Our art studio wants a moving sculpture for its travelling shows: a tensegrity-style, shape-changing robot. Picture a white polyhedron on a stand that slowly changes its outline. Nine corners move under power, and twenty straight edges grow and shrink to follow them. We'd build about five a year and sell or lend them at a middle price, so cost counts, but the look comes first.

Each corner has to travel at least 120 mm and cross its whole range within 12 seconds. At its widest the piece must stay inside a circle of 1.2 m and under 1.1 m tall. One person carries it in, so keep it below 15 kg, and it must not tip when somebody pushes it sideways with 20 N at the height of the shape's middle. It stands indoors and runs eight hours a day through month-long shows. When the power goes it must hold its shape. Our crew must be able to change worn parts with hand tools. Visitors stay behind a barrier 1.5 m from the middle. We want a stop button hanging on that barrier, 1 m up, and after a stop or a power cut nothing may move until someone presses start.

It runs from our usual 12 V, 10 A desk supply with the 5.5 x 2.1 plug and may draw 36 W while moving. Shapes come by Wi-Fi from the show computer. A small prototype workshop will build it. There's no money for moulds at this number, and its largest build plate is 340 mm square.

---

**What the sculpture has to withstand**

There is no payload. A moving corner carries its own weight and a share of the edges, under 0.2 kg or 2 N, plus friction. The harder cases are a 20 N knock on a corner that is run right out, the same push trying to tip the stand, and a jammed edge that takes a drive's full force.

**Getting nine corners to go where they are told**

1. **Drive the corners, not the edges.** Nine free corners have 27 coordinates. Twenty powered edges would still leave seven undefined, and would need 20 motors with leads across moving joints. Winches and tension cables would need brakes or self-locking gears to keep the shape without power. Instead, each corner runs on a straight spoke from one centre, so nine motors define everything and the edges are passive. The foot of the frame is a tenth, fixed corner.

2. **Hinges are enough for the edges.** All spoke lines meet at the centre, so any two corners and their edge stay in one plane. A pin square to that plane at each end does the work of a ball joint.

3. **Three tube lengths.** Tubes of 185, 225 and 255 mm put the run-in corners 268 to 353 mm from the centre, which gives the irregular outline. The short tube is set by its contents: 9 mm plug, 150 mm stroke, 12 mm slider and 9 mm plug make 180 mm.

**The spoke drive**

4. **A screw, because it holds.** A belt or rack runs back when the power goes. A Tr5x1 screw at about 33% efficiency, below 50%, locks itself.

5. **Motor beside the tube.** The motor is 49 mm long with its encoder. In line, it would lie inboard of the tube, and spoke 2's tube starts only 58 mm from the centre where all nine meet. Beside the tube it needs a gear pair of 36 and 42 teeth, module 0.5.
 - Speed: 1,050 rpm x 36/42 = 900 rpm, or 15 mm/s on a 1 mm lead.
 - Force: 16 mN m x 42/36 x 0.92 x 2π x 0.33 / 1 mm = 35.6 N, against 2 N of weight plus friction. At the driver's 1 A limit it is about 120 N.
 - A 633 ball bearing takes push and pull; 120 N is a quarter of its 490 N static rating.

6. **A square tube guides and keys the rod.** The aluminium tube is 18 x 18 x 1. An acetal slider of 15.7 mm in its 16 mm bore stops the 9 mm rod from turning. The nut's flange is shut in between slider and rod, held by two dog-point screws and no glue, so a worn nut can be changed.

7. **Limit switches inside the tube.** They open 1.2 mm before each hard stop, which leaves 147.6 mm of travel.

**Holding nine spokes steady**

8. **Two supports, a hub and a cage.** A 20 N knock on corner 7 makes 20 x 418 = 8,360 N mm at its socket. The 5.5 mm deep socket alone would see about 1,500 N. A notch in an outer cage, 74 mm further out, brings that down to 113 N. A small bracket shuts each notch and carries that spoke's driver board.

9. **One-piece nylon cage.** A frame bolted up from machined corners would need nine angled faces set true to each other. Printed in PA12, the cage has all its notches right from the start. The hub and the actuators go in through its windows.

**Edges that nearly double their length**

10. **Two flat halves with a dovetail.** Each half is 14 x 4.5 mm. An edge slides from its half's length plus 8 mm to twice that length less 25 mm. Edge 3-4, with 155 mm halves, can run from 163 to 285 mm and needs about 170 to 270. A stop screw in a blind slot keeps the halves together. The two longest rear edges have a rib on their backs.

**A stand that does not tip**

11. **Steel disc, 400 x 10 mm, 9.8 kg.** Its feet stand on a 360 mm circle, so the tipping line is 127 mm from the centre. 13.4 kg x 9.81 x 0.127 = 16.7 N m. Less about 1.5 N m for the head's uneven weight, that resists 25 N at 600 mm. The same disc in aluminium would leave 12 N.

12. **Stainless pole, 18 x 3 mm.** The 3 mm wall takes six turns of M3 thread, and the 12 mm bore hides the leads. A 20 N push at the centre bends it by about 1.3 mm.

**Power, stop and leads**

13. **A switch box on a 3 m lead.** It holds a 5.5 x 2.1 jack for the supply, the fuse, the stop and start buttons and a self-holding relay. The relay drops out on a stop or a power cut, and only the start button brings it back. A separate thin core keeps the logic alive through a stop, so no position is lost. Nine motors at 0.3 A, 0.3 A of logic and 0.15 A for the relay's coil would make 3.15 A, or 38 W, which is 2 W too much. So the controller must move no more than eight corners at once: 8 x 0.3 + 0.3 + 0.15 = 2.85 A, or 34 W. Eight starting together at 1 A would draw 8.45 A. That is under the supply's 10 A, but it is 101 W, so the software must ramp them up gently.

14. **No lead crosses a moving joint.** Motors, switches and drivers all sit on fixed parts. The leads climb the pole and the cage to a main board with a Wi-Fi module on top.

**Making**

- Cage, hub, brackets, vertices, edge halves, gear covers, board tray, switch box and lid: PA12, powder printed, no tooling. The hub is hollow and has openings for the powder. The 345 and 400 mm edge halves lie diagonally on the 340 mm plate.
- Gear plate: milled aluminium, with bearing seat and motor pilot in one set-up, because they fix the gears' centre distance.
- Slider and front cap: milled acetal. Tip bush: turned acetal.
- Tubes and rods: sawn aluminium, drilled in jigs.
- Gears: brass, turned and hobbed.
- Flange: turned aluminium. Pole: sawn tube with a turned groove. Base: laser cut, tapped and powder coated.
- Bought: gearmotors, lead screws with nuts, bearings, circlips, switches, shoulder screws, inserts, relay and controller module. Boards are made to order.

**Assembly and service**

1. Build each actuator on the bench: bearing and motor into the gear plate, then spindle, gears, cover, switch strip, tube and cap.
2. Bolt the flange to the base, set the pole and feed the leads.
3. Fit the circlip, lower the cage on to it, and bring the hub in through the top window.
4. Pass each actuator through a window into its notch and socket. Bolt it. When all nine are in, fit the brackets and drivers.
5. Tighten the cage's two screws only now, when the tubes have turned it into line. Mount the main board and plug in.
6. Pin on the vertices and hang the edges in the listed order, which keeps every pivot screw open to a driver.

To change a nut, take off that corner's edges, vertex and bracket, and the main board where it is in the way, and bring the actuator out as it went in.

**Check against the brief**

- Travel 120 mm: met, 147.6 mm between switches.
- Full range in 12 s: met, 10 s at rated speed, or about 11 s when all nine corners cross together.
- 1.2 m circle: met, about 1.02 m with every corner out.
- Height 1.1 m: met, about 0.94 m at corner 1.
- Mass 15 kg: not shown. The estimate is 13.4 kg without the switch box, which adds roughly 0.4 kg with its lead. That margin is thin, so the mass of every piece must be added up.
- 20 N push: met, about 25 N.
- Holds its shape unpowered: met by the self-locking screw.
- Stop and restart: met. The lead needs about 2.4 m of its 3 m.
- 12 V, 36 W: 34 W with eight motors at their rated load, so met only once the software keeps to eight and ramps their starts. The nine rest in turn, each for a ninth of the time, so all of them cross their full range in 147.6 / 15 x 9/8 = 11.1 s. The draw at the real, lighter load is to be tested.
- Wi-Fi: open. The controller module has the radio, but its software is not part of this design and has still to be written. It must keep to eight corners at once.
- Worn parts changed with hand tools: to be tested. Screws alone hold an actuator in place, but whether each one comes out past eight fitted neighbours has to be tried.
- 340 mm build plate: met. The cage is under 310 mm across, and the longest edge half fits diagonally. Upright, the cage is about 360 mm tall, so the workshop must be asked for its printer's height.
- Eight hours a day for a month: to be tested. The acetal nut and the brushed motors are the doubtful parts. Their life must first be worked out against 8 x 30 = 240 hours a show.
- Price: not costed. Quotes for five a year have to come first. Nine different vertices and twenty kinds of edge half add handling.

Weak spots still open:
- A short spoke run right out is guided over only 27 mm of its length, so its corner has about 1.3 mm of play each way. A longer tube would cut it; the studio must be asked whether it spoils the look.
- A jammed edge can put a drive's 120 N on one lug. The longest, on vertex 8, has its pivot 12.7 mm outside the ball: 120 x 12.7 / 35 mm³ = 43.5 MPa, close to PA12's strength of about 48 MPa, and the edge's offset from the lug adds to it. The driver's current limit must come down, or the lug get thicker.
- The slenderest edge should bear a side knock of only about 12 N, an estimate still to be tested. To take the 20 N assumed at a corner, it needs a rib or a thicker section.
- Nothing guards the sliding edges, so the barrier is part of the design. A corner run right out comes within 1 m of it, where a leaning visitor's hand can be pinched with 120 N and stay held after a stop. So each driver, which reads its motor's current, must back its corner off when that current rises. This back-off is software that has still to be written, and a pinch test has still to set its limit before release. Once a stop has cut the motors' power, it can't free a hand. For that the design needs a release that works without power, or the studio must be asked for a wider barrier.

design.py (build123d, millimetres) builds the pieces and their assembly, and ends with product, the parts list, where each made piece names the folder of its shop programs. Its other words: bodies: what moves as one, the first standing still; joins: how the copies of a body hold; joints: a tree, each at 0 in the pose drawn; stops: copies that meet at the end of a range; loops: pins that close a linkage; couples: gears, screws, belts and cables; cables: drawn only; order: each copy with the way it comes from, and how far; show: about six seconds of the product at work; beside: lies by the product; bends: pressed aside as the other moves; yearly: how many are made in a year; spec: the ratings, loads, sizes and flows of such a product; drives: what moves each axis; tools: tool points with their payload. Part 1 of 3:

FILE: design.py
"""Shape-changing robot: nine electric spokes carry the vertices of a polyhedron of twenty telescoping edges."""

import math
from collections import Counter, defaultdict
from itertools import combinations

from build123d import *


# ---------------------------------------------------------------- Spokes
HUB_Z = 600  # hub centre over the floor
SHORT, MEDIUM, LONG = 185, 225, 255  # guide tubes
STROKE = 150
# azimuth, elevation, roll (0: motor below the tube), tube, hub centre to tube, hub centre to cage face, extension
SPOKES = {
    1: (-173, 49.5, 252, SHORT, 77.5, 150, 123),
    2: (-79.5, 46, 160, SHORT, 58, 132, 114.5),
    3: (-23, 29, 66, MEDIUM, 80, 160, 8.5),
    4: (-19.5, -5.5, 16, LONG, 72, 156, 7.5),
    5: (-68.5, -21, -13, SHORT, 61.5, 162, 97),
    6: (-115.5, 5.5, -27, MEDIUM, 65, 147, 6.5),
    7: (179, 8.5, 0, MEDIUM, 78, 150, 3),
    8: (37.5, 39, -33, SHORT, 81, 163, 123.5),
    9: (66.5, -2, 0, SHORT, 70, 150, 5),  # the rear spoke
}
AZIMUTH, ELEVATION, ROLL, TUBE_OF, SEAT, CORNER, EXTENSION = ({k: row[i] for k, row in SPOKES.items()} for i in range(7))
FOOT = 0  # the fixed vertex

# ---------------------------------------------------------------- Actuator (z from the tube's inner end, +x to the motor)
TUBE, TUBE_WALL, TUBE_R = 18, 1, 1
TUBE_SCREW_M, TUBE_SCREW_SIDE, TUBE_SCREW_END, TUBE_SCREW_L, TUBE_SCREW_HOLE = 2, 5.6, 3, 5, 2.2
TUBE_TAP_L, TUBE_DRILL_L = 4.5, 5.2
PLUG_SLOT_W, PLUG_SLOT_L, PLUG_Z = 6, 16, 7  # open at the tube's end, so that the tube slides over the strip's socket
SPIGOT, SPIGOT_R, SPIGOT_L, CAP_T, LEAD_IN = 15.7, 1, 9, 1.5, 0.4
ROD_D, ROD_WALL, GUIDE_D = 9, 1, 9.1
SLIDER, SLIDER_R, SLIDER_L, SLIDER_LIP, SLIDER_BORE, SLIDER_PLAY = 15.7, 1.5, 12, 1.5, 5.6, 0.2
SLIDER_GROOVE = (2.6, 6.9, 2)  # passes over the strip: half its flat, its floor, its corners' radius
DOG_M, DOG_SCREW_L, DOG_D, DOG_HOLE, DOG_Z = 3, 4, 2, 2.05, 8  # two ISO 4028 screws key the rod to its slider
NUT_D, NUT_L, NUT_FLANGE, NUT_FLANGE_D, NUT_FLATS, NUT_CORNER = 6.7, 10, 1.5, 8.5, 7, 1.5
SCREW_D, SCREW_LEAD, JOURNAL_D, FLAT_DEPTH = 5, 1, 3, 0.5  # Tr5x1
BUSH_D, BUSH_L, TIP_M, TIP_L, LOCK_NUT_H = 6.7, 4, 3, 9, 4
NUT_Z = SPIGOT_L + SLIDER_LIP
BUSH_Z = NUT_Z + NUT_L + STROKE
ROD_Z = NUT_Z + NUT_FLANGE
BALL_OUT, ROD_SHORT = 24, 3  # ball centre beyond the cap when run in; rod end short of the ball centre
CASE_R, PLATE_T, COVER_L, PILOT_W, PILOT_H = 13, 6.5, 13.5, 1, 1
MODULE, WHEEL_TEETH, PINION_TEETH, BACKLASH = 0.5, 42, 36, 0.05
MESH_SPREAD = 0.05
MOTOR_X = MODULE * (WHEEL_TEETH + PINION_TEETH) / 2 + MESH_SPREAD
GEAR_FACE, GEAR_HUB_D, GEAR_HUB_L, COLLAR_D, COLLAR_L, GRUB_Z, GRUB_L = 3.5, 9, 4.5, 5, 1.5, 2.5, 3
GEAR_ROOM, COVER_FLOOR = 0.7, 1.5
BEARING_D, BEARING_W, RING_IN, RING_OUT, BEARING_PRESS = 13, 5, 6, 6.4, 0.01  # 633: static rating 490 N, so 120 N of thrust is a quarter
SHOULDER_Z, RELIEF_D = 1, 8  # the bearing stops here, and the lead screw on it
RETAINER_T, RETAINER_GROOVE_D, RETAINER_GROOVE_W = 1, 13.6, 1.1  # DIN 472 13 x 1
BEARING_Z = SHOULDER_Z - BEARING_W
GEAR_Z = BEARING_Z - COLLAR_L - GEAR_HUB_L - GEAR_FACE  # the teeth's rear face
CASE_SCREW_X, CASE_SCREW_Y, CASE_SCREW_L = 11.3, 9.6, 13
MOTOR_D, GEARBOX_L, MOTOR_L, ENCODER_L = 20, 16, 41, 8  # 20 x 41 spur gearmotor
MOTOR_BOSS_D, MOTOR_SHAFT_D, MOTOR_SHAFT_L, MOTOR_HOLES, MOTOR_SCREW_M, MOTOR_SCREW_HOLE = 7, 4, 14, 15, 2.5, 2.7  # its face
MOTOR_SUNK, MOTOR_POCKET_D, MOTOR_PILOT_D = 3.5, 20.4, 7.03
MOTOR_END = MOTOR_L + ENCODER_L - MOTOR_SUNK
EYE_W, EYE_L, EYE_HOLE, BOLT_L = 8, 10, 3.8, 19
BACK_Z = -PLATE_T - COVER_L
EYE_Z = BACK_Z - EYE_L + EYE_W / 2
STRIP_W, STRIP_T, STRIP_END, STRIP_PLAY = 6.4, 0.8, 2.5, 0.25
STRIP_Y = TUBE / 2 - TUBE_WALL
SWITCH_W, SWITCH_L, SWITCH_H, LEVER_T = 4, 3.5, 1.5, 0.1
SWITCH_BACK, SWITCH_PRESS = 0.8, 1.5  # its case behind the hard stop, its lever ahead of it; it opens after 0.3
# Recesses in a spigot's side: half the flat, floor, corners' radius, depth from the spigot's end
STRIP_ROOM = (2.8, STRIP_Y - STRIP_T - STRIP_PLAY, 1, SPIGOT_L - STRIP_END + STRIP_PLAY)
SWITCH_ROOM = (1.6, STRIP_Y - STRIP_T - SWITCH_H - STRIP_PLAY, 1, SWITCH_BACK + SWITCH_L + STRIP_PLAY)
STROKE_MIDDLE = SPIGOT_L + (SLIDER_L + STROKE) / 2
LABEL_W, LABEL_T, FLAG_LENGTHS, FLAG_SHORT = 23, 0.15, (12, 6), 3
LABEL_Z = {1: 135, 2: 119, 3: 155, 4: 142, 5: 147, 6: 155, 7: 166, 8: 100, 9: 130}
FLAG_TURN, FLAG_ENDS = {1: 270, 2: 90, 8: 180}, {1: 1, 2: 2, 8: 2}  # labels whose ends stand out

# ---------------------------------------------------------------- Vertices and edges
BALL_D, NECK_L, SOCKET_D = 17, 12, 9.2
PIN_D, PIN_L, PIN_PILOT, PIN_HOLE, PIN_BACK, PIN_TOP = 2.5, 12, 2, 2.55, 8.5, 7.3  # a set screw through the neck and both walls of the rod
PIN_TURN, PIN_OPPOSITE = 45, (2, 3, 4, 8)  # every rod's cross hole lies on the slider's diagonal; these vertices take the pin from its other end
LUG_AT, LUG_R, LUG_T, LUG_HOLE = (15.5, -8), 4.5, 2.6, 4.3  # pivot: out from the spoke, and along it from the ball centre
LUG_OTHER = {(k, FOOT): (15, -14) for k in (4, 5, 6, 7, 9)} | {(1, 8): (15, -12), (8, 1): (15, -12), (8, 3): (21, -3), (8, 4): (15, -13), (4, 8): (17, -15), (6, 7): (19.5, -5), (1, 7): (17.5, -6)}
FOOT_LUG_AT = (33, 226)
SHOULDER_D, SHOULDER_L, PIVOT_M, PIVOT_THREAD_L, PIVOT_HEAD_D, PIVOT_HEAD_H = 4, 3, 3, 4.5, 7, 1.8  # DIN 923 M3 x 3
INSERT_D, INSERT_L = 4, 4
INSERT_PRESS = 0.08
BAR_W, BAR_T, BAR_OFFSET, BAR_END, BAR_R, BAR_GAP = 14, 4.5, 0.5, 4.5, 2.8, 0.1
TONGUE_NECK, TONGUE_TOP, TONGUE_H, TONGUE_PLAY, TRACK_START = 5, 7.4, 2, 0.3, 8  # dovetail
STOP_D, STOP_L, STOP_END, STOP_DEPTH, OVERLAP = 2, 3, 6, 1.1, 25  # pull-out stop; the spokes leave each slide 4 or more at both ends
RIBBED, RIB_W, RIB_H, RIB_START, RIB_RISE, RIB_FALL = (345, 400), 8, 4.5, 20, 70, 25  # a rib on the backs of the two long rear edges
BED = 340  # longer halves lie across the printer's bed
# vertex of the grooved half, vertex of the tongued half: pivot to free end. Hung in this order, no edge lies over a pivot screw that is still to go in.
EDGES = {
    (3, 4): 155, (7, 1): 165, (2, 3): 190, (8, 4): 310, (1, 2): 215, (3, 8): 215, (5, 6): 215, (6, 7): 295, (6, 1): 275, (6, 2): 190,
    (FOOT, 6): 310, (5, FOOT): 190, (FOOT, 7): 330, (FOOT, 4): 330, (4, 5): 215, (1, 8): 330,
    (FOOT, 9): 275, (4, 9): 345, (7, 9): 400,  # the three rear edges
    (8, 9): 190,
}
BAR_LENGTHS = sorted(set(EDGES.values()))

# ---------------------------------------------------------------- Cage (from the hub centre)
CAGE_WALL, JAW_WALL, WINDOW_ROUND, CAGE_FOOT = 8.5, 21, 22, -245
# Where the ridges of its bars meet: 1 to 9 at the spokes, 45 at the leg between 4 and 5, f45 at that leg's foot.
KNOTS = {
    "1": (-106, -26, 121), "2": (16, -101, 94), "3": (131, -68, 87), "4": (156, -59, -7), "5": (62, -151, -54),
    "6": (-64, -143, 23), "7": (-153, 3, 36), "8": (97, 85, 115), "9": (61, 150, 8),
    "56": (-9, -146, -13), "45": (106, -103, -33), "67": (-120, -52, 28), "79": (-72, 73, 22), "94": (104, 56, -6),
    "f56": (-7, -29, -208), "f45": (28, -19, -208), "f67": (-33, -11, -208), "f79": (-21, 28, -208), "f94": (28, 19, -208),
}
# The corners of each window, by the knot that they lie next to.
WINDOWS = {
    "top": {"1": (-79, -24, 119), "2": (20, -79, 105), "3": (114, -54, 96), "8": (86, 63, 107)},
    "left": {"1": (-93, -34, 93), "7": (-127, -21, 42), "67": (-111, -49, 37), "6": (-64, -125, 33), "2": (-1, -112, 78)},
    "front": {"2": (30, -106, 75), "6": (-41, -141, 17), "56": (-1, -141, -10), "5": (46, -148, -38)},
    "right": {"2": (55, -99, 70), "5": (67, -140, -41), "45": (100, -103, -25), "4": (131, -79, -9), "3": (112, -73, 68)},
    "right rear": {"3": (137, -43, 72), "4": (146, -47, 8), "94": (103, 56, 7), "9": (64, 128, 14), "8": (112, 75, 93)},
    "rear": {"8": (74, 85, 99), "9": (43, 135, 18), "79": (-67, 66, 33), "7": (-131, 11, 42), "1": (-95, 3, 117)},
    "under 5": {"5": (50, -137, -72), "56": (2, -135, -41), "f56": (4, -31, -194), "f45": (18, -31, -195), "45": (85, -111, -55)},
    "under 6": {"6": (-70, -130, 1), "67": (-101, -61, 9), "f67": (-23, -32, -195), "f56": (-22, -26, -198), "56": (-24, -133, -27)},
    "under 7": {"7": (-151, 3, 7), "79": (-76, 59, -7), "f79": (-31, 20, -197), "f67": (-34, 1, -198), "67": (-123, -37, 6)},
    "under 9": {"9": (60, 137, -20), "94": (93, 67, -21), "f94": (15, 28, -197), "f79": (-7, 32, -198), "79": (-56, 77, 3)},
    "under 4": {"4": (146, -47, -32), "45": (111, -87, -44), "f45": (38, -10, -200), "f94": (35, 9, -194), "94": (105, 41, -23)},
    "bore": {"f56": (-4, -17, -268), "f67": (-19, -6, -268), "f79": (-12, 16, -268), "f94": (17, 11, -268), "f45": (16, -10, -268)},
}
NOTCH = TUBE + 0.3
JAW_AT, JAW_BOSS_D, JAW_BOSS_L = (13, 21, -3), 6, 11
NOTCH_INTO = {"1": "rear", "2": "top", "3": "right rear", "8": "right rear"} | {k: "under " + k for k in "45679"}
BRACKET_W, BRACKET_T, BRACKET_L, BRACKET_BACK, BRACKET_SCREW_Y, BRACKET_SCREW_L = 32, 3, 20, 5, 12.4, 9.5
BRACKET_ROOM = 38  # along the spoke, for bracket, board and the motor's tail
BRACKET_SCREW_BACK, POST_H, POST_D, BOARD_SCREW_L = 11, 4.5, 5, 6.5
PCB_T = 1.6
DRIVER_W, DRIVER_L, DRIVER_BACK = 30, 23, 13.5
DRIVER_HOLES, DRIVER_RESTS, REST_D = [(-11.8, -8.3), (11.8, -8.3)], [(-13.5, 6.5), (13.5, 6.5)], 2.4
BUS_SOCKET, MOTOR_SOCKET, LIMIT_SOCKET, LOGIC_SOCKET = (0, -8.2), (-5, 7.6), (7.5, 7.6), (-47, 8)  # JST PH; the last is on the main board
MAIN_W, MAIN_D, MAIN_AT, MAIN_TILT = 104, 44, (24, 8, 114.5), 5
MAIN_HOLES = [(x, y) for x in (-48, 48) for y in (-18.5, 18.5)]
SOCKET_PITCH, SOCKET_ROW, SOCKET_FIRST = 13, 18, -38
BUS_FRONT, BUS_REAR = (6, 2, 5, 4), (7, 1, 9, 8, 3)  # the spokes on the main board's two rows of sockets
MAIN_SOCKETS = {k: (SOCKET_FIRST + SOCKET_PITCH * i, side * SOCKET_ROW) for side, row in ((-1, BUS_FRONT), (1, BUS_REAR)) for i, k in enumerate(row)}
MODULE_W, MODULE_D, MODULE_T, MODULE_X, MODULE_LIFT, HEADER_X, HEADER_PITCH, HEADER_PINS, HEADER_ROWS = 52, 28, 1.2, 30, 8.5, 27, 2.54, 15, 25.4
TERMINAL_AT, TERMINAL_PITCH = (-47, -5), 5.08
TRAY_T, TRAY_SEAT, TRAY_POST_H, TRAY_ARM_W = 4, 2, 2.5, 16
TRAY_SCREWS = [(-44, 8), (-27, 16), (85, 0)]  # two in the rear top bar, one in the right

# ---------------------------------------------------------------- Hub
POCKET_DEPTH, POCKET_PLAY, RIM_W, VALLEY, HUB_ROOM = 5.5, 0.2, 2.3, 0.74, 0.78  # the last two as shares of the rims' radius
STEM_D, STEM_FOOT, POLE_TOP, HUB_SCREW_Z = 32, -75, -42, -69
BOLT_GRIP, DRIVER_WAY_D, DRIVER_WAY_L = 3, 7.4, 70
BOLT_THROUGH_CAGE = 3  # this spoke's bolt is driven through a hole in the rear top bar
BOLT_TURN = {1: 270, 2: 0, 3: 90, 4: 90, 5: 0, 6: 270, 7: 0, 8: 0, 9: 0}  # a driver reaches each with all actuators in place

# ---------------------------------------------------------------- Stand
POLE_D, POLE_WALL, POLE_PLAY = 18, 3, 0.3
CLIP_T, CLIP_GROOVE_D, CLIP_GROOVE_W, CLIP_TURN = 1.2, 17, 1.3, -25  # DIN 471 18 x 1.2
CAGE_SCREW_Z, POLE_SCREW_M, POLE_SCREW_L, POLE_SCREW_HOLE, POLE_SCREW_TURN = (-238, -221), 3, 10, 3.4, 120
SLEEVE_D, SLEEVE_L = 34, 31  # the cage's seat on the pole, inside its foot
WIRE_HOLE_D, WIRE_HOLE_Z, WIRE_HOLE_TURN = 10, -206, 180
BASE_D, BASE_T, FOOT_D, FOOT_H, FOOT_CIRCLE, BASE_WIRE_D, BASE_GLAND_X = 400, 10, 20, 8, 360, 14, -140
BASE_TOP = FOOT_H + BASE_T
GROMMET_WALL, GROMMET_LIP, GROMMET_RIB = 0.8, 1, 0.3
FLANGE_D, FLANGE_T, FLANGE_BOSS_D, FLANGE_H, FLANGE_CIRCLE, FLANGE_SCREW_Z = 70, 8, 32, 45, 52, (18, 36)
FLANGE_BORE, FLANGE_EDGE, FLANGE_ROOT = 18.2, 0.8, 3
POLE_L = HUB_Z + POLE_TOP - BASE_TOP
GLAND_M, GLAND_PITCH, GLAND_THREAD_L, GLAND_H, GLAND_BORE = 16, 1.5, 8, 25, 10

# ---------------------------------------------------------------- Switch box
# It hangs by its ears outside the barrier, 1 m up, on a lead of 3 m; it is drawn lying by the stand on a shorter lead
BOX_X, BOX_W, BOX_D, BOX_H, BOX_R, BOX_WALL = -600, 130, 80, 76, 8, 2.5
LID_T, LID_SEAT, LID_LIP, BOX_EARS, EAR_W, EAR_HOLE = 5, 2.4, 1.5, 146, 16, 5.5
BOX_SCREW_IN, BOX_SCREW_L, BOX_BOSS_D = 6, 9.5, 9
STOP_X, START_X, JACK_X, FUSE_X, PANEL_Z, BOX_GLAND_X, BOX_GLAND_Z = -38, 42, 38, 4, 34, -16, 16
STOP_BODY_D, STOP_BODY_L, START_BODY_D, START_BODY_L, JACK_L, FUSE_L = 22, 44, 16, 26, 13, 26
RELAY_AT, RELAY_W, RELAY_H, RELAY_TAB, RELAY_TAB_T, RELAY_POST_H, BLADE_L, BLADE_OUT = (36, -20), 28, 25, 22, 2.5, 4, 11, 8

# ---------------------------------------------------------------- Wiring (from the hub centre)
SUPPLY_D, LOGIC_D, BUS_D, MOTOR_LEAD_D, LIMIT_LEAD_D, PLUG_IN = 3, 1.6, 1.6, 1.3, 0.8, 4
SUPPLY_BEND, SUPPLY_ASIDE, LOGIC_ASIDE, LEAD_ARCH = 15, 3.5, 1.8, 30  # under the base plate and over its gland
RED_WAY = [(-23, -1, -194), (-38, 5, -143), (-54, 12, -89), (-75, 20, -24), (-85, 26, 32), (-82, 30, 91), (-50, 15, 121)]
BLACK_WAY = [(-21, 4, -190), (-32, 0, -159), (-57, 4, -105), (-81, 16, -27), (-93, 20, 64), (-69, 28, 104), (-51, 19, 124)]
LOGIC_WAY = [(-19, 2, -188), (-30, 5, -159), (-55, 9, -105), (-79, 21, -27), (-91, 25, 64), (-70, 33, 104), (-49, 27, 124), (-32, 19, 133)]
BUS_WAYS = {  # the brown pair and the blue three-core of a lead lie side by side, untwisted
    1: [(-2, 26, 128), (-9, 25, 133), (-23, 24, 133), (-63, 22, 107)],
    2: [(3, -14, 129), (10, -25, 128), (19, -47, 97)],
    3: [(49, 38, 128), (69, 41, 113), (103, 14, 73), (120, -14, 55)],
    4: [(28, -14, 127), (41, -26, 123), (63, -42, 62), (70, -46, 4), (97, -39, -35), (111, -34, -43)],
    5: [(14, -15, 128), (23, -30, 124), (26, -55, 50), (24, -62, 22), (11, -80, -34), (23, -101, -76)],
    6: [(-12, -16, 131), (-14, -28, 129), (-30, -54, 77), (-72, -72, 37), (-75, -87, -7), (-67, -98, -14)],
    7: [(-17, 27, 131), (-30, 29, 130), (-57, 31, 73), (-101, 27, -5), (-115, 15, -16)],
    8: [(32, 28, 129), (61, 33, 120), (107, 42, 73), (106, 55, 66)],
    9: [(15, 32, 129), (20, 47, 124), (24, 90, -24), (41, 104, -36)],
}

# ---------------------------------------------------------------- Ways in, each from its place outward
GROMMET_WAY = [(-4, 0, 0), (-12, 0, 60), (-120, 0, 0)]
HUB_WAY = [(0, 0, 35), (27, -21, 3), (0, 0, 47), (11, 3, 12), (0, 0, 110)]  # off the pole, and up through the top window
ACTUATOR_WAY = [(0, 0, 12), (23, 0, 0), (0, 0, 140)]  # out of its socket, out of its notch, and through the window
BOLT_OUT, BOLT_WINDOW = 55, {9: (0, 1, 0)}  # this one is brought in from the side, and its driver has 210 of room; the others come straight

UP = (Align.CENTER, Align.CENTER, Align.MIN)
DOWN = (Align.CENTER, Align.CENTER, Align.MAX)
TAPPING = {2.2: (4.2, 1.8, 1.7, 2.4), 2.9: (5.5, 2.4, 2.3, 3.2), 3.5: (6.6, 2.9, 2.8, 3.8)}  # head, its height, pilot, clearance
HUB = Pos(0, 0, HUB_Z)


# ================================================================ Places (from the hub centre)
def ray(k):
    """Spoke k at the hub centre: z runs out along it, x to its motor."""
    return Rot(0, 0, AZIMUTH[k]) * Rot(0, 90 - ELEVATION[k], 0) * Rot(0, 0, ROLL[k])


def way(place, x=0, y=0, z=0):
    return (place * Pos(x, y, z)).position - place.position


def axis(k):
    return Vector(0, 0, -1) if k == FOOT else way(ray(k), z=1)


def seat(k):
    return ray(k) * Pos(0, 0, SEAT[k])


def corner(k):
    return ray(k) * Pos(0, 0, CORNER[k])


def reach(k, extension=None):
    return 0 if k == FOOT else SEAT[k] + TUBE_OF[k] + CAP_T + BALL_OUT + (EXTENSION[k] if extension is None else extension)


def vertex(k):
    return ray(k) * Pos(0, 0, reach(k))


def neighbours(k):
    return [b if a == k else a for a, b in EDGES if k in (a, b)]


def lug_plane(a, b, extension=None):
    """The plane of spokes a and b at vertex a: x toward b, y outward."""
    side = (axis(b) - axis(a) * axis(a).dot(axis(b))).normalized()
    return Plane(axis(a) * reach(a, extension), side, side.cross(axis(a)))


def lug_at(a, b):
    return FOOT_LUG_AT if a == FOOT else LUG_OTHER.get((a, b), LUG_AT)


def pivot(a, b, extension=None):
    return lug_plane(a, b, extension).from_local_coords(lug_at(a, b))


def span(a, b):
    return (pivot(b, a) - pivot(a, b)).length


def half_place(a, b):
    """The half of edge a-b that hangs on vertex a: x along the edge, y outward, z along its pivot."""
    return Plane(pivot(a, b), pivot(b, a) - pivot(a, b), lug_plane(a, b).z_dir).location


def bed_turn(length):
    return 45 if length + BAR_END > BED else 0


def tube_screws(length):
    """One screw a face at each end; the motor covers the inner end of its own face."""
    inner = [Rot(0, 0, turn) * Pos(TUBE / 2, -TUBE_SCREW_SIDE, TUBE_SCREW_END) * Rot(0, 90, 0) for turn in (90, 180, 270)]
    outer = [Rot(0, 0, turn) * Pos(TUBE / 2, TUBE_SCREW_SIDE, length - TUBE_SCREW_END) * Rot(0, 90, 0) for turn in (0, 90, 180, 270)]
    return inner, outer


def radial(turn, r, z):
    """On a round face at height z, with its own z pointing outward."""
    return Rot(0, 0, turn) * Pos(r, 0, z) * Rot(0, 90, 0)


def bolt_place(k):
    return seat(k) * radial(BOLT_TURN[k], EYE_W / 2 + POCKET_PLAY + BOLT_GRIP, EYE_Z)


def strip_place(tube):
    return Plane((0, STRIP_Y, tube / 2), (0, 0, 1), (0, -1, 0)).location


CASE_SCREWS = [Pos(CASE_SCREW_X, s * CASE_SCREW_Y, 0) for s in (-1, 1)]
MOTOR_PLACE = Pos(MOTOR_X, 0, -MOTOR_SUNK)
MOTOR_SCREWS = [Pos(MOTOR_X, s * MOTOR_HOLES / 2, -PLATE_T) * Rot(180, 0, 0) for s in (-1, 1)]
WHEEL_PLACE = Pos(0, 0, BEARING_Z - COLLAR_L) * Rot(0, 180, 0)
WHEEL_NUT_PLACE = Pos(0, 0, GEAR_Z) * Rot(180, 0, 0)
PINION_TURN = Rot(0, 0, 180 / PINION_TEETH)
PINION_PLACE = Pos(MOTOR_X, 0, GEAR_Z - GEAR_HUB_L) * PINION_TURN
GRUB_PLACE = radial(0, GEAR_HUB_D / 2, GRUB_Z)
GRUB_PLACES = [gear * radial(0, shaft / 2 - FLAT_DEPTH + GRUB_L, GRUB_Z) for gear, shaft in ((WHEEL_PLACE, JOURNAL_D), (PINION_PLACE, MOTOR_SHAFT_D))]
DOG_HOLES = [radial(turn, SLIDER / 2, DOG_Z) for turn in (0, 180)]
DOG_PLACES = [radial(turn, ROD_D / 2, DOG_Z) for turn in (0, 180)]
SWITCH_PLACES = [Plane((0, STRIP_Y, STROKE_MIDDLE), (0, 0, s), (0, -1, 0)).location * Pos(-(SLIDER_L + STROKE) / 2, 0, STRIP_T) for s in (1, -1)]
BRACKET_PLACE = Plane((NOTCH / 2, 0, 0), (0, 1, 0), (1, 0, 0)).location  # on a corner of the cage; its y runs out along the spoke
BRACKET_SCREWS = [Pos(s * BRACKET_SCREW_Y, -BRACKET_SCREW_BACK, BRACKET_T) for s in (-1, 1)]
DRIVER_PLACE = BRACKET_PLACE * Pos(0, -DRIVER_BACK, BRACKET_T + POST_H)
MAIN_PLACE = Pos(MAIN_AT) * Rot(0, MAIN_TILT, 0)
TRAY_PLACE = MAIN_PLACE * Pos(0, 0, -TRAY_POST_H - TRAY_T)
POLE_SCREW_SEAT = POLE_D / 2 + 7
HEAD_SCREWS = [radial(POLE_SCREW_TURN, POLE_SCREW_SEAT, z) for z in (HUB_SCREW_Z, *CAGE_SCREW_Z)]
FLANGE_SCREWS = [radial(POLE_SCREW_TURN, FLANGE_BOSS_D / 2, z) for z in FLANGE_SCREW_Z]
FLANGE_BOLTS = [Rot(0, 0, 75 + 90 * i) * Pos(FLANGE_CIRCLE / 2, 0, 0) for i in range(4)]
BASE_GLAND = Pos(BASE_GLAND_X, 0, BASE_T)
BOX_PLACE = Pos(BOX_X, -BOX_GLAND_X, LID_T) * Rot(0, 0, 90)
BOX_CORNERS = [(x * (BOX_W / 2 - BOX_SCREW_IN), y * (BOX_D / 2 - BOX_SCREW_IN)) for x in (-1, 1) for y in (-1, 1)]
BOX_SCREWS = [Pos(x, y, -LID_SEAT) * Rot(180, 0, 0) for x, y in BOX_CORNERS]
STOP_PLACE, START_PLACE = (Pos(x, 0, BOX_H) for x in (STOP_X, START_X))
JACK_PLACE, FUSE_PLACE = (Pos(x, BOX_D / 2, PANEL_Z) * Rot(-90, 0, 0) for x in (JACK_X, FUSE_X))
BOX_GLAND = Pos(BOX_GLAND_X, -BOX_D / 2, BOX_GLAND_Z) * Rot(90, 0, 0)
RELAY_PLACE = Pos(*RELAY_AT, 0)
RELAY_SCREW = RELAY_PLACE * Pos(0, RELAY_TAB, RELAY_POST_H + RELAY_TAB_T)
BLADES = {30: (0, -BLADE_OUT), 85: (0, BLADE_OUT), 86: (BLADE_OUT, 0), 87: (-BLADE_OUT, 0)}


# ================================================================ Cage
def cage_net():
    """The cage's control net: outer skin from ridge to window rim, the inner skin a wall further in, and the rims between."""
    knot = {name: Vector(at) for name, at in KNOTS.items()}
    outer, skin, rims, setback, walls = dict(knot), [], [], defaultdict(list), {}
    for window, corners in WINDOWS.items():
        names = list(corners)
        for before, a, b in zip(names[-1:] + names, names, names[1:] + names[:1]):
            p, q, run = Vector(corners[a]), Vector(corners[b]), (knot[b] - knot[a]).normalized()
            step = (q - p).normalized() * min(WINDOW_ROUND, (q - p).length / 3)
            outer[window, a], outer[window, a, b], outer[window, b, a] = p, p + step, q - step
            setback[a, b].append((p - knot[a]).dot(run))
            setback[b, a].append((knot[b] - q).dot(run))
            ridge = [(a, b, 0), (a, b, 1), (b, a, 1), (b, a, 0)]
            rim = [(window, a), (window, a, b), (window, b, a), (window, b)]
            skin += [(ridge[i], ridge[i + 1], rim[i + 1], rim[i]) for i in range(3)] + [(a, ridge[0], rim[0], (a, before, 0))]
            rims += zip(rim, rim[1:])
    for (a, b), both in setback.items():
        run = knot[b] - knot[a]
        first = min(sum(both) / 2, run.length / 4)
        for i, far in enumerate((first, min(first + WINDOW_ROUND, (run.length + first) / 3))):
            outer[a, b, i] = knot[a] + run.normalized() * far
    for a, window in NOTCH_INTO.items():  # the rim swells into a jaw on each side of the tube
        at = Plane(corner(int(a)))
        sides = sorted((b for b in WINDOWS[window] if (a, b) in setback), key=lambda b: at.to_local_coords(knot[b]).Y)
        for side, b in zip((-1, 1), sides):
            outer[window, a, b] = at.from_local_coords((JAW_AT[0], side * JAW_AT[1], JAW_AT[2]))
            walls[window, a, b], walls[a, b, 0] = JAW_WALL, (JAW_WALL + CAGE_WALL) / 2
        walls[a] = walls[window, a] = JAW_WALL + 4

    def inner(name, p):
        if p.Z < CAGE_FOOT:  # the foot closes round the pole
            return Vector(p.X / 4, p.Y / 4, CAGE_FOOT + 6)
        inward = Vector(0, 0, 0.85 * p.Z * min(max((-p.Z - 40) / 100, 0), 1)) - p
        return p + inward.normalized() * walls.get(name, CAGE_WALL)

    points = {(0, name): p for name, p in outer.items()} | {(1, name): inner(name, p) for name, p in outer.items()}
    quads = [[(0, v) for v in q] for q in skin] + [[(1, v) for v in q[::-1]] for q in skin]
    return points, quads + [[(0, a), (0, b), (1, b), (1, a)] for a, b in rims]


def smooth_body(points, quads):
    """The smooth solid that a closed net of quads controls: one bicubic patch a quad."""
    meeting, around, beside, middles = Counter(v for q in quads for v in q), defaultdict(list), defaultdict(list), []
    for q in quads:
        middles.append([(points[v] * meeting[v] + (points[q[i - 1]] + points[q[i - 3]]) * 2 + points[q[i - 2]]) / (meeting[v] + 5) for i, v in enumerate(q)])
        for i, v in enumerate(q):
            for group in (around[v], beside[v, q[i - 1]], beside[v, q[i - 3]]):
                group.append(middles[-1][i])
    tip = {v: sum(ps, Vector()) / len(ps) for v, ps in around.items()}
    side = {e: sum(ps, Vector()) / len(ps) for e, ps in beside.items()}
    return Solid(Shell([Face.make_bezier_surface([
        [tip[a], side[a, d], side[d, a], tip[d]], [side[a, b], m[0], m[3], side[d, c]],
        [side[b, a], m[1], m[2], side[c, d]], [tip[b], side[b, c], side[c, b], tip[c]]]) for (a, b, c, d), m in zip(quads, middles)]))


def lug(at, root):
    """A flat ear from root (on the spoke's side) to the pivot, in the plane of its edge."""
    run = Vector(at) - Vector(root)
    with BuildPart() as part:
        with BuildSketch(Plane.XY.offset(BAR_GAP)):
            with Locations(Vector(root) + run / 2):
                SlotCenterToCenter(run.length, 2 * LUG_R, rotation=math.degrees(math.atan2(run.Y, run.X)))
        extrude(amount=LUG_T)
    return part.part


def foot_lug():
    x, y = FOOT_LUG_AT
    with BuildPart() as part:
        with BuildSketch(Plane.XY.offset(BAR_GAP)):
            with Locations(FOOT_LUG_AT):
                Circle(LUG_R)
            Polygon((x + 2.7, y + 3.6), (POLE_D, -CAGE_FOOT - 1.5), (POLE_D - 5, -CAGE_FOOT - 1.5), (POLE_D, y - 9), (x + 1, y - 4.3), align=None)
        extrude(amount=LUG_T)
    return part.part


def make_cage():
    corners = [corner(k) for k in SPOKES]
    lugs = [lug_plane(FOOT, k).location for k in neighbours(FOOT)]
    with BuildPart() as part:
        add(smooth_body(*cage_net()))
        with Locations((0, 0, CAGE_FOOT - 30)):
            Box(100, 100, 30, align=UP, mode=Mode.SUBTRACT)
        with Locations((0, 0, CAGE_FOOT)):
            Cylinder(SLEEVE_D / 2, SLEEVE_L, align=UP)
        # At each corner a flat, a notch for the tube, and a seat for the bracket that shuts it
        with Locations(*corners):
            Cylinder(BRACKET_W - 2, 20, align=UP, mode=Mode.SUBTRACT)
        with Locations(*[c * BRACKET_PLACE * Pos(s.position.X, s.position.Y, 1) for c in corners for s in BRACKET_SCREWS]):
            Cylinder(JAW_BOSS_D / 2, JAW_BOSS_L, align=DOWN)
        with Locations(*[c * BRACKET_PLACE * Pos(0, 3 - BRACKET_ROOM / 2, 0) for c in corners]):
            Box(BRACKET_W + 0.6, BRACKET_ROOM, 21, align=UP, mode=Mode.SUBTRACT)
        with Locations(*[c * Pos(1, 0, -10) for c in corners]):
            Box(NOTCH + 2, NOTCH, 60, mode=Mode.SUBTRACT)
        with Locations(*[c * BRACKET_PLACE * s for c in corners for s in BRACKET_SCREWS]):
            Cylinder(TAPPING[2.2][2] / 2, BRACKET_SCREW_L + 1, align=DOWN, mode=Mode.SUBTRACT)
        # The fixed vertex: room for each bar's end, its lug, and its screw's head
        with Locations(*[p * Pos(*FOOT_LUG_AT, BAR_GAP + 1) for p in lugs]):
            Cylinder(BAR_W - BAR_END, BAR_T + 1.7, align=DOWN, mode=Mode.SUBTRACT)
        with Locations(*lugs):
            add(foot_lug())
        with Locations(*[p * Pos(*FOOT_LUG_AT, BAR_GAP + LUG_T) for p in lugs]):
            Cylinder(PIVOT_HEAD_D / 2 + 0.8, 12, align=UP, mode=Mode.SUBTRACT)
            Cylinder(LUG_HOLE / 2, 2 * LUG_T + 0.2, mode=Mode.SUBTRACT)
        # Pole bore, and the two screws that draw the pole against its side
        with Locations((0, 0, CAGE_FOOT)):
            Cylinder((POLE_D + POLE_PLAY) / 2, 60, align=UP, mode=Mode.SUBTRACT)
            Cone(POLE_D / 2 + 0.6, POLE_D / 2 - 0.4, 1, align=UP, mode=Mode.SUBTRACT)
        with Locations(*HEAD_SCREWS[1:]):
            Cylinder(4.2, 20, align=UP, mode=Mode.SUBTRACT)
            Cylinder(POLE_SCREW_HOLE / 2, 10, align=DOWN, mode=Mode.SUBTRACT)
        with Locations(bolt_place(BOLT_THROUGH_CAGE)):
            Cylinder(DRIVER_WAY_D / 2, 2 * DRIVER_WAY_L, align=UP, mode=Mode.SUBTRACT)
        # Seats for the main board's tray
        with Locations(*[TRAY_PLACE * Pos(x, y, 1) for x, y in TRAY_SCREWS]):
            Cylinder(4.5, 11, align=DOWN)
        with Locations(TRAY_PLACE):
            Box(MAIN_W + 1, MAIN_D + 1, 20, align=UP, mode=Mode.SUBTRACT)
            with Locations(TRAY_SCREWS[-1]):
                Box(2 * TRAY_ARM_W, TRAY_ARM_W + 1, 20, align=UP, mode=Mode.SUBTRACT)
            with Locations(*TRAY_SCREWS):
                Cylinder(TAPPING[2.9][2] / 2, 8.5, align=DOWN, mode=Mode.SUBTRACT)
    return part.part


# ================================================================ Hub
def oval(r, stretch=MOTOR_X):
    """The outline of a gear case: round about the screw, and about the motor."""
    with BuildSketch() as sketch:
        with Locations((stretch / 2, 0)):
            SlotCenterToCenter(stretch, 2 * r)
    return sketch.sketch


def hub_net():
    """The hub's control net: ten horns, for the nine sockets and the stem, that run down to the valleys between them."""
    horns = {k: (seat(k) * Pos(MOTOR_X / 2, 0, BACK_Z + POCKET_DEPTH - 1.5), MOTOR_X / 2, CASE_R + RIM_W + 3) for k in SPOKES}
    horns[FOOT] = (Pos(0, 0, STEM_FOOT + 12) * Rot(180, 0, 0), 0, STEM_D / 2 + 3)
    out = {k: place.position.normalized() for k, (place, _, _) in horns.items()}
    points, quads = {}, []
    for three in combinations(horns, 3):
        a, b, c = (out[k] for k in three)
        middle = (b - a).cross(c - a).normalized()
        middle *= math.copysign(1, middle.dot(a))
        if all(middle.dot(v) < middle.dot(a) + 1e-6 for v in out.values()):  # these three horns share a valley
            for group, toward in [(three, middle), *((two, out[two[0]] + out[two[1]]) for two in combinations(three, 2))]:
                points[group] = toward.normalized() * VALLEY * sum(horns[k][0].position.length for k in group) / len(group)
    forks = [group for group in points if len(group) == 3]
    for two in [group for group in points if len(group) == 2]:
        ends = [points[three] for three in forks if set(two) < set(three)]
        points[two] = (ends[0] + ends[1]).normalized() * points[two].length
    valleys = list(points)
    for k, (place, stretch, r) in horns.items():
        flat = Plane(place)

        def turn(group):
            p = flat.to_local_coords(points[group] * (place.position.length / points[group].length))
            return math.atan2(p.Y, p.X)

        ring = sorted((group for group in valleys if k in group), key=turn)
        points[k] = place.position
        for group in ring:
            x, y = math.cos(turn(group)), math.sin(turn(group))
            points[k, group, "rim"] = flat.from_local_coords((r * x + stretch * max(min(2 * x, 1), -1), r * y, 0))
            points[k, group, "neck"] = points[k, group, "rim"] * 0.87
        for i, (a, b) in enumerate(zip(ring, ring[1:] + ring[:1])):
            quads += [[a, b, (k, b, "neck"), (k, a, "neck")], [(k, a, "neck"), (k, b, "neck"), (k, b, "rim"), (k, a, "rim")]]
            if i % 2:
                quads.append([k, (k, ring[i - 1], "rim"), (k, a, "rim"), (k, b, "rim")])
    return points, quads


def make_hub():
    seats = [seat(k) for k in SPOKES]
    with BuildPart() as part:
        points, quads = hub_net()
        add(smooth_body(points, quads))
        add(smooth_body({name: p * HUB_ROOM for name, p in points.items()}, quads), mode=Mode.SUBTRACT)
        for place in seats:
            extrude(place * Pos(0, 0, BACK_Z - 2.5) * oval(CASE_R + POCKET_PLAY + RIM_W), amount=POCKET_DEPTH + 2.5)
        with Locations(*[seat(k) * Pos(0, 0, BACK_Z - 1) * Rot(0, 0, BOLT_TURN[k]) for k in SPOKES]):
            Box(BOLT_L + 9, EYE_W + 4, EYE_L + 1.5, align=DOWN)  # boss for the eye bolt
        with Locations((0, 0, STEM_FOOT)):
            Cylinder(STEM_D / 2, POLE_TOP + 3 - STEM_FOOT, align=UP)
        for place in seats:
            extrude(place * Pos(0, 0, BACK_Z) * oval(CASE_R + POCKET_PLAY), amount=40, mode=Mode.SUBTRACT)
        with Locations(*[p * Pos(0, 0, BACK_Z) for p in seats]):
            Box(EYE_W + 2 * POCKET_PLAY, EYE_W + 2 * POCKET_PLAY, EYE_L + 0.5, align=DOWN, mode=Mode.SUBTRACT)
        with Locations(*[p * Pos(MOTOR_X + 2, 0, BACK_Z + 1) for p in seats]):  # lets the powder out
            Cylinder(6, 14, align=DOWN, mode=Mode.SUBTRACT)
        with Locations(*[bolt_place(k) for k in SPOKES]):
            Cylinder(DRIVER_WAY_D / 2, DRIVER_WAY_L, align=UP, mode=Mode.SUBTRACT)
            Cylinder(TAPPING[3.5][3] / 2, BOLT_GRIP + 1, align=DOWN, mode=Mode.SUBTRACT)
            Cylinder(TAPPING[3.5][2] / 2, BOLT_L + 1, align=DOWN, mode=Mode.SUBTRACT)
        with Locations((0, 0, STEM_FOOT)):
            Cylinder((POLE_D + POLE_PLAY) / 2, POLE_TOP - STEM_FOOT, align=UP, mode=Mode.SUBTRACT)
            Cylinder(POLE_D / 2 - POLE_WALL, POLE_TOP + 5 - STEM_FOOT, align=UP, mode=Mode.SUBTRACT)
            Cone(POLE_D / 2 + 1, POLE_D / 2 - 0.5, 1.5, align=UP, mode=Mode.SUBTRACT)
        with Locations(HEAD_SCREWS[0]):
            Cylinder(4.2, 10, align=UP, mode=Mode.SUBTRACT)
            Cylinder(POLE_SCREW_HOLE / 2, 10, align=DOWN, mode=Mode.SUBTRACT)
    return part.part


# ================================================================ Vertices and edges
def pin_place(k):
    return radial(PIN_TURN + 180 * (k in PIN_OPPOSITE), PIN_TOP, -PIN_BACK)


def make_vertex(k):
    lugs = {b: vertex(k).inverse() * lug_plane(k, b).location for b in neighbours(k)}
    with BuildPart() as part:
        with BuildSketch(Plane.XZ):
            with BuildLine():
                Polyline((0, BALL_D / 2), (0, -NECK_L), (BALL_D / 2 - 1.5, -NECK_L), (BALL_D / 2 - 0.8, -NECK_L + 0.7), (BALL_D / 2, 0))
                RadiusArc((BALL_D / 2, 0), (0, BALL_D / 2), -BALL_D / 2)
            make_face()
        revolve(axis=Axis.Z)
        for b, place in lugs.items():
            add(lug(lug_at(k, b), (2.5, -4)).moved(place))
        with Locations(*[place * Pos(*lug_at(k, b), BAR_GAP) for b, place in lugs.items()]):
            Cylinder(LUG_HOLE / 2, LUG_T, align=UP, mode=Mode.SUBTRACT)
        with Locations((0, 0, -NECK_L)):
            Cylinder(SOCKET_D / 2, NECK_L - ROD_SHORT, align=UP, mode=Mode.SUBTRACT)
            Cone(SOCKET_D / 2 + 0.5, SOCKET_D / 2 - 0.5, 1, align=UP, mode=Mode.SUBTRACT)
        with Locations(pin_place(k)):
            Cylinder(PIN_PILOT / 2, PIN_L + 1, align=DOWN, mode=Mode.SUBTRACT)
            Cylinder(PIN_D / 2 + 0.1, NECK_L, align=UP, mode=Mode.SUBTRACT)
    return part.part


def dovetail(start, end, base, play):
    """The tongue, from the mating face at z = base toward the other side of z = 0 (or, with play, its groove, from there away from z = 0)."""
    side = -math.copysign(1, base) if not play else math.copysign(1, base)
    high = TONGUE_H + play
    with BuildPart() as part:
        with BuildSketch(Plane.YZ.offset(start)):
            rows = ((TONGUE_NECK / 2 + play, -side * BAR_GAP), (TONGUE_NECK / 2 + play, side * BAR_GAP * 3), (TONGUE_TOP / 2 + play, side * (TONGUE_H - 0.4)), (TONGUE_TOP / 2 + play, side * high))
            Polygon(*[(BAR_OFFSET + y, z) for y, z in rows], *[(BAR_OFFSET - y, z) for y, z in rows[::-1]], align=None)
        extrude(amount=end - start, dir=(1, 0, 0))
    return part.part


def bar_blank(length):
    with BuildPart() as part:
        with BuildSketch(Plane.XY.offset(-BAR_GAP)) as outline:
            with Locations((-BAR_END, BAR_OFFSET)):
                Rectangle(length + BAR_END, BAR_W, align=(Align.MIN, Align.CENTER))
            fillet(outline.vertices().group_by(Axis.X)[0], BAR_R + 0.7)
        extrude(amount=-BAR_T)
        back = part.faces().sort_by(Axis.Z)[0]
        fillet(back.edges().sort_by(Axis.X)[:-1], BAR_R)
        if length in RIBBED:
            root, end = -BAR_GAP - BAR_T, length - 2 * STOP_END
            with BuildSketch(Plane.XZ.offset(-BAR_OFFSET)):
                Polygon((RIB_START, root), (RIB_START + RIB_RISE, root - RIB_H), (end - RIB_FALL, root - RIB_H), (end, root), align=None)
            extrude(amount=RIB_W / 2, both=True)
        Cylinder((INSERT_D - INSERT_PRESS) / 2, BAR_T + 1, align=DOWN, mode=Mode.SUBTRACT)
    return part.part


def on_bed(bar, length):
    with BuildPart() as part:
        add(bar, rotation=(0, 0, bed_turn(length)))
    return part.part


def make_grooved_bar(length):
    with BuildPart() as part:
        add(bar_blank(length))
        add(dovetail(TRACK_START, length, -BAR_GAP, TONGUE_PLAY), mode=Mode.SUBTRACT)
        with Locations((length - STOP_END, BAR_OFFSET, 0)):
            Cylinder(0.4 * STOP_D, 3 * BAR_T, mode=Mode.SUBTRACT)
    return on_bed(part.part, length)


def make_tongued_bar(length):
    slot_end = length - OVERLAP + STOP_END
    with BuildPart() as part:
        add(bar_blank(length))
        add(dovetail(TRACK_START, length, -BAR_GAP, 0))
        with Locations((TRACK_START + 2, BAR_OFFSET, TONGUE_H)):  # blind slot for the stop screw
            Box(slot_end + STOP_D / 2 - TRACK_START - 2, STOP_D + 0.6, STOP_DEPTH, align=(Align.MIN, Align.CENTER, Align.MAX), mode=Mode.SUBTRACT)
    return on_bed(part.part, length)


def stop_screw_place(length):
    return Pos(length - STOP_END, BAR_OFFSET, STOP_DEPTH - TONGUE_H - TONGUE_PLAY - STOP_L) * Rot(180, 0, 0)


# ================================================================ Actuator
def make_tube(length):
    inner, outer = tube_screws(length)
    with BuildPart() as part:
        with BuildSketch():
            RectangleRounded(TUBE, TUBE, TUBE_R)
            Rectangle(TUBE - 2 * TUBE_WALL, TUBE - 2 * TUBE_WALL, mode=Mode.SUBTRACT)
        extrude(amount=length)
        with Locations(*inner, *outer):
            Hole(TUBE_SCREW_HOLE / 2, TUBE_WALL)
        with BuildSketch(Plane.XZ.offset(-TUBE / 2)):
            SlotOverall(2 * PLUG_SLOT_L, PLUG_SLOT_W, rotation=90)
        extrude(amount=TUBE_WALL, mode=Mode.SUBTRACT)
    return part.part


def rod_length(tube):
    return tube + CAP_T + BALL_OUT - ROD_SHORT - ROD_Z


def rod_holes(tube):
    """The cross holes for the slider's two dogs and for the vertex's pin, with their sizes."""
    return [(radial(0, ROD_D / 2, DOG_Z - SLIDER_LIP - NUT_FLANGE), DOG_HOLE), (radial(PIN_TURN, ROD_D / 2, rod_length(tube) - PIN_BACK + ROD_SHORT), PIN_HOLE)]


def make_rod(tube):
    with BuildPart() as part:
        Cylinder(ROD_D / 2, rod_length(tube), align=UP)
        Cylinder(ROD_D / 2 - ROD_WALL, rod_length(tube), align=UP, mode=Mode.SUBTRACT)
        for place, size in rod_holes(tube):
            with Locations(place):
                Hole(size / 2, ROD_D + 1)
    return part.part


def recess(half_flat, floor, radius):
    """A recess in the side that faces the strip."""
    with BuildSketch() as sketch:
        with Locations((0, floor)):
            RectangleRounded(2 * (half_flat + radius), TUBE / 2, radius, align=(Align.CENTER, Align.MIN))
    return sketch.sketch


def on_spigot(screws):
    return [place * Pos(0, 0, (SPIGOT - TUBE) / 2) for place in screws]


PLATE_TAPS, CAP_TAPS = (on_spigot(screws) for screws in tube_screws(0))


def spigot(taps, rooms, flip):
    """A square plug for the tube's end, from z = 0 up or down; its recess holds the strip's end against the tube's wall."""
    with BuildPart() as part:
        with BuildSketch():
            RectangleRounded(SPIGOT, SPIGOT, SPIGOT_R)
        extrude(amount=flip * SPIGOT_L)
        chamfer(part.edges().group_by(Axis.Z)[-1 if flip > 0 else 0], LEAD_IN)
        with Locations(*taps):
            Cylinder(TUBE_SCREW_M / 2, TUBE_TAP_L, align=DOWN, mode=Mode.SUBTRACT)  # M2
            Cylinder(0.4 * TUBE_SCREW_M, TUBE_DRILL_L, align=DOWN, mode=Mode.SUBTRACT)
        for *outline, depth in rooms:
            extrude(Pos(0, 0, flip * SPIGOT_L) * recess(*outline), amount=-flip * depth, mode=Mode.SUBTRACT)
    return part.part


def make_front_cap():
    with BuildPart() as part:
        with BuildSketch():
            RectangleRounded(TUBE, TUBE, TUBE_R)
        extrude(amount=CAP_T)
        add(spigot(CAP_TAPS, [STRIP_ROOM], -1))
        Cylinder(GUIDE_D / 2, 3 * SPIGOT_L, mode=Mode.SUBTRACT)
        with Locations((0, 0, -SPIGOT_L)):
            Cone(GUIDE_D / 2 + LEAD_IN, GUIDE_D / 2, LEAD_IN, align=UP, mode=Mode.SUBTRACT)
    return part.part


def nut_flange(play=0.0):
    with BuildSketch() as sketch:
        Circle(NUT_FLANGE_D / 2 + play)
        Rectangle(NUT_FLATS + 2 * play, 2 * ROD_D, mode=Mode.INTERSECT)
        fillet(sketch.vertices(), NUT_CORNER)
    return sketch.sketch

def make_slider():
    """Shuts the nut's flange in between its lip and the rod's end, and keeps nut and rod from turning."""
    with BuildPart() as part:
        with BuildSketch():
            RectangleRounded(SLIDER, SLIDER, SLIDER_R)
        extrude(amount=SLIDER_L)
        chamfer(part.edges().group_by(Axis.Z)[0] + part.edges().group_by(Axis.Z)[-1], LEAD_IN)
        Cylinder(SLIDER_BORE / 2, SLIDER_L, align=UP, mode=Mode.SUBTRACT)
        extrude(Pos(0, 0, SLIDER_LIP) * nut_flange(SLIDER_PLAY), amount=NUT_FLANGE, mode=Mode.SUBTRACT)
        with Locations((0, 0, SLIDER_L)):
            Cylinder(GUIDE_D / 2, SLIDER_L - SLIDER_LIP - NUT_FLANGE, align=DOWN, mode=Mode.SUBTRACT)
            Cone(GUIDE_D / 2, GUIDE_D / 2 + LEAD_IN, LEAD_IN, align=DOWN, mode=Mode.SUBTRACT)
        extrude(recess(*SLIDER_GROOVE), amount=SLIDER_L, mode=Mode.SUBTRACT)
        with Locations(*DOG_HOLES):
            Hole(DOG_M / 2, SLIDER / 2)  # M3
    return part.part


def gear_room():
    with BuildSketch() as sketch:
        Circle(MODULE * (WHEEL_TEETH + 2) / 2 + GEAR_ROOM)
        with Locations((MOTOR_X, 0)):
            Circle(MODULE * (PINION_TEETH + 2) / 2 + GEAR_ROOM)
    return sketch.sketch


def make_gear_plate():
    """Carries tube, bearing and motor, so that it alone sets the screw's axis and the gears' centres."""
    with BuildPart() as part:
        extrude(oval(CASE_R), amount=-PLATE_T)
        chamfer(part.edges().group_by(Axis.Z)[-1], LEAD_IN)
        add(spigot(PLATE_TAPS, [STRIP_ROOM, SWITCH_ROOM], 1))
        Cylinder(RELIEF_D / 2, 3 * SPIGOT_L, mode=Mode.SUBTRACT)
        with Locations((0, 0, -PLATE_T)):
            Cylinder((BEARING_D - BEARING_PRESS) / 2, PLATE_T + SHOULDER_Z, align=UP, mode=Mode.SUBTRACT)
            Cone(BEARING_D / 2 + LEAD_IN, BEARING_D / 2 - LEAD_IN, 2 * LEAD_IN, align=UP, mode=Mode.SUBTRACT)
        with Locations((0, 0, BEARING_Z)):
            Cylinder(RETAINER_GROOVE_D / 2, RETAINER_GROOVE_W, align=DOWN, mode=Mode.SUBTRACT)
        with Locations((MOTOR_X, 0, 0)):
            CounterBoreHole(MOTOR_PILOT_D / 2, MOTOR_POCKET_D / 2, MOTOR_SUNK, PLATE_T)
        with Locations(*MOTOR_SCREWS):
            Hole(MOTOR_SCREW_HOLE / 2, PLATE_T)
        with Locations(*CASE_SCREWS):
            Hole(TAPPING[2.2][3] / 2, PLATE_T)
        extrude(Pos(0, 0, -PLATE_T) * (oval(CASE_R + 1) - oval(CASE_R - PILOT_W)), amount=PILOT_H, mode=Mode.SUBTRACT)  # pilot for the cover
    return part.part


def make_gear_cover():
    with BuildPart() as part:
        extrude(Pos(0, 0, BACK_Z) * oval(CASE_R), amount=COVER_L + PILOT_H - 0.1)
        chamfer(part.edges().group_by(Axis.Z)[0], 0.6)
        extrude(Pos(0, 0, -PLATE_T) * oval(CASE_R - PILOT_W + 0.2), amount=PILOT_H, mode=Mode.SUBTRACT)
        extrude(Pos(0, 0, GEAR_Z - GEAR_ROOM) * gear_room(), amount=COVER_L, mode=Mode.SUBTRACT)
        with Locations((0, 0, BACK_Z)):  # rear eye, holed both ways
            Box(EYE_W, EYE_W, EYE_L, align=DOWN)
        chamfer(part.edges().group_by(Axis.Z)[0], 0.6)
        with Locations(*[radial(turn, 0, EYE_Z) for turn in (0, 90)]):
            Cylinder(EYE_HOLE / 2, EYE_W + 1, mode=Mode.SUBTRACT)
        for x, size in ((0, EYE_W - 0.4), (MOTOR_X, GEAR_HUB_D + 2 * GEAR_ROOM)):  # room for the wheel's nut and the pinion's hub
            with Locations((x, 0, BACK_Z + COVER_FLOOR)):
                Cylinder(size / 2, COVER_L, align=UP, mode=Mode.SUBTRACT)
        with Locations(*CASE_SCREWS):
            Cylinder(TAPPING[2.2][2] / 2, CASE_SCREW_L + 1, align=DOWN, mode=Mode.SUBTRACT)
    return part.part


def gear_outline(teeth):
    """Involute teeth of 20 degrees, the first on +x."""
    pitch_r = MODULE * teeth / 2
    base_r, root_r, tip_r = pitch_r * math.cos(math.radians(20)), pitch_r - 1.25 * MODULE, pitch_r + MODULE

    def involute(r):
        pressure = math.acos(min(base_r / r, 1))
        return math.tan(pressure) - pressure

    def flank(r, tooth, side):
        half = (math.pi * MODULE / 2 - BACKLASH) / (2 * pitch_r) + involute(pitch_r) - involute(r)
        turn = 2 * math.pi * tooth / teeth + side * half
        return r * math.cos(turn), r * math.sin(turn)

    with BuildSketch() as sketch:
        with BuildLine():
            for i in range(teeth):
                ThreePointArc(*[flank(r, i, -1) for r in (root_r, pitch_r, tip_r)])
                Line(flank(tip_r, i, -1), flank(tip_r, i, 1))
                ThreePointArc(*[flank(r, i, 1) for r in (tip_r, pitch_r, root_r)])
                Line(flank(root_r, i, 1), flank(root_r, i + 1, -1))
        make_face()
    return sketch.sketch


GEAR_BORE = {WHEEL_TEETH: JOURNAL_D, PINION_TEETH: MOTOR_SHAFT_D}


def make_gear(teeth):
    with BuildPart() as part:
        extrude(Pos(0, 0, GEAR_HUB_L) * gear_outline(teeth), amount=GEAR_FACE)
        Cylinder(GEAR_HUB_D / 2, GEAR_HUB_L, align=UP)
        if teeth == WHEEL_TEETH:  # its collar bears on the inner ring only
            Cylinder(COLLAR_D / 2, COLLAR_L, align=DOWN)
        Cylinder(GEAR_BORE[teeth] / 2, 2 * (GEAR_HUB_L + GEAR_FACE), mode=Mode.SUBTRACT)
        with Locations(GRUB_PLACE):
            Hole(1, GEAR_HUB_D / 2)  # M2
    return part.part


def make_tip_bush():
    with BuildPart() as part:
        Cylinder(BUSH_D / 2, BUSH_L, align=UP)
        chamfer(part.edges().group_by(Axis.Z)[-1], 0.5)
        Cylinder(TIP_M / 2 + 0.05, BUSH_L, align=UP, mode=Mode.SUBTRACT)
    return part.part


def make_lead_screw():
    """A lock nut on its rear end clamps wheel and inner ring against its shoulder, and takes the rod's pull."""
    with BuildPart() as part:
        with Locations((0, 0, SHOULDER_Z)):
            Cylinder(SCREW_D / 2, BUSH_Z - SHOULDER_Z, align=UP)
            Cylinder(JOURNAL_D / 2, SHOULDER_Z - GEAR_Z + LOCK_NUT_H + 0.3, align=DOWN)
        with Locations((0, 0, BUSH_Z)):
            Cylinder(TIP_M / 2, TIP_L, align=UP)
        chamfer(part.edges().group_by(Axis.Z)[0], 0.3)
        with Locations(WHEEL_PLACE * Pos(JOURNAL_D / 2 - FLAT_DEPTH, 0, GRUB_Z)):  # flat for the set screw
            Box(2, 4, 3.5, align=(Align.MIN, Align.CENTER, Align.CENTER), mode=Mode.SUBTRACT)
    return part.part


def make_lead_nut():
    with BuildPart() as part:
        extrude(nut_flange(), amount=NUT_FLANGE)
        Cylinder(NUT_D / 2, NUT_L, align=UP)
        chamfer(part.edges().group_by(Axis.Z)[-1], 0.3)
        Cylinder(SCREW_D / 2, NUT_L, align=UP, mode=Mode.SUBTRACT)
    return part.part


def make_gearmotor():
    with BuildPart() as part:
        Cylinder(MOTOR_D / 2, GEARBOX_L, align=UP)
        Cylinder(MOTOR_D / 2 - 0.3, MOTOR_L, align=UP)
        with Locations((0, 0, MOTOR_L)):
            Cylinder(MOTOR_D / 2 - 2.5, ENCODER_L, align=UP)  # magnet ring and Hall board under a cap
        fillet(part.edges().group_by(Axis.Z)[-1], 1)
        Cylinder(MOTOR_BOSS_D / 2, 1.5, align=DOWN)
        Cylinder(MOTOR_SHAFT_D / 2 + 0.03, 10, mode=Mode.SUBTRACT)
        with Locations(*[(0, s * MOTOR_HOLES / 2, 0) for s in (-1, 1)]):
            Cylinder(MOTOR_SCREW_M / 2, 4, align=UP, mode=Mode.SUBTRACT)
    return part.part


def make_motor_shaft():
    with BuildPart() as part:
        with Locations((0, 0, -MOTOR_SHAFT_L)):
            Cylinder(MOTOR_SHAFT_D / 2, MOTOR_SHAFT_L + 5, align=UP)
            chamfer(part.edges().group_by(Axis.Z)[0], 0.3)
            with Locations((MOTOR_SHAFT_D / 2 - FLAT_DEPTH, 0, 0)):
                Box(2, 4, MOTOR_SHAFT_L - 3, align=(Align.MIN, Align.CENTER, Align.MIN), mode=Mode.SUBTRACT)
    return part.part


def make_bearing_clip():
    with BuildPart() as part:
        with BuildSketch():
            Circle(RETAINER_GROOVE_D / 2)
            with Locations((0.4, 0)):
                Circle(RETAINER_GROOVE_D / 2 - 1.4, mode=Mode.SUBTRACT)
            with Locations((RETAINER_GROOVE_D / 2 - 2, 0)):
                Rectangle(2.2, 6.4)
            Rectangle(RETAINER_GROOVE_D, 2, align=(Align.MIN, Align.CENTER), mode=Mode.SUBTRACT)
            with Locations(*[(RETAINER_GROOVE_D / 2 - 1.9, s * 2.1) for s in (-1, 1)]):
                Circle(0.6, mode=Mode.SUBTRACT)
        extrude(amount=-RETAINER_T)
    return part.part


def make_ring(bore, outside, width):
    with BuildPart() as part:
        Cylinder(outside / 2, width, align=UP)
        Cylinder(bore / 2, width, align=UP, mode=Mode.SUBTRACT)
    return part.part


def strip_length(tube):
    return tube - 2 * STRIP_END


def make_strip(tube):
    with BuildPart() as part:
        Box(strip_length(tube), STRIP_W, STRIP_T, align=UP)
    return part.part
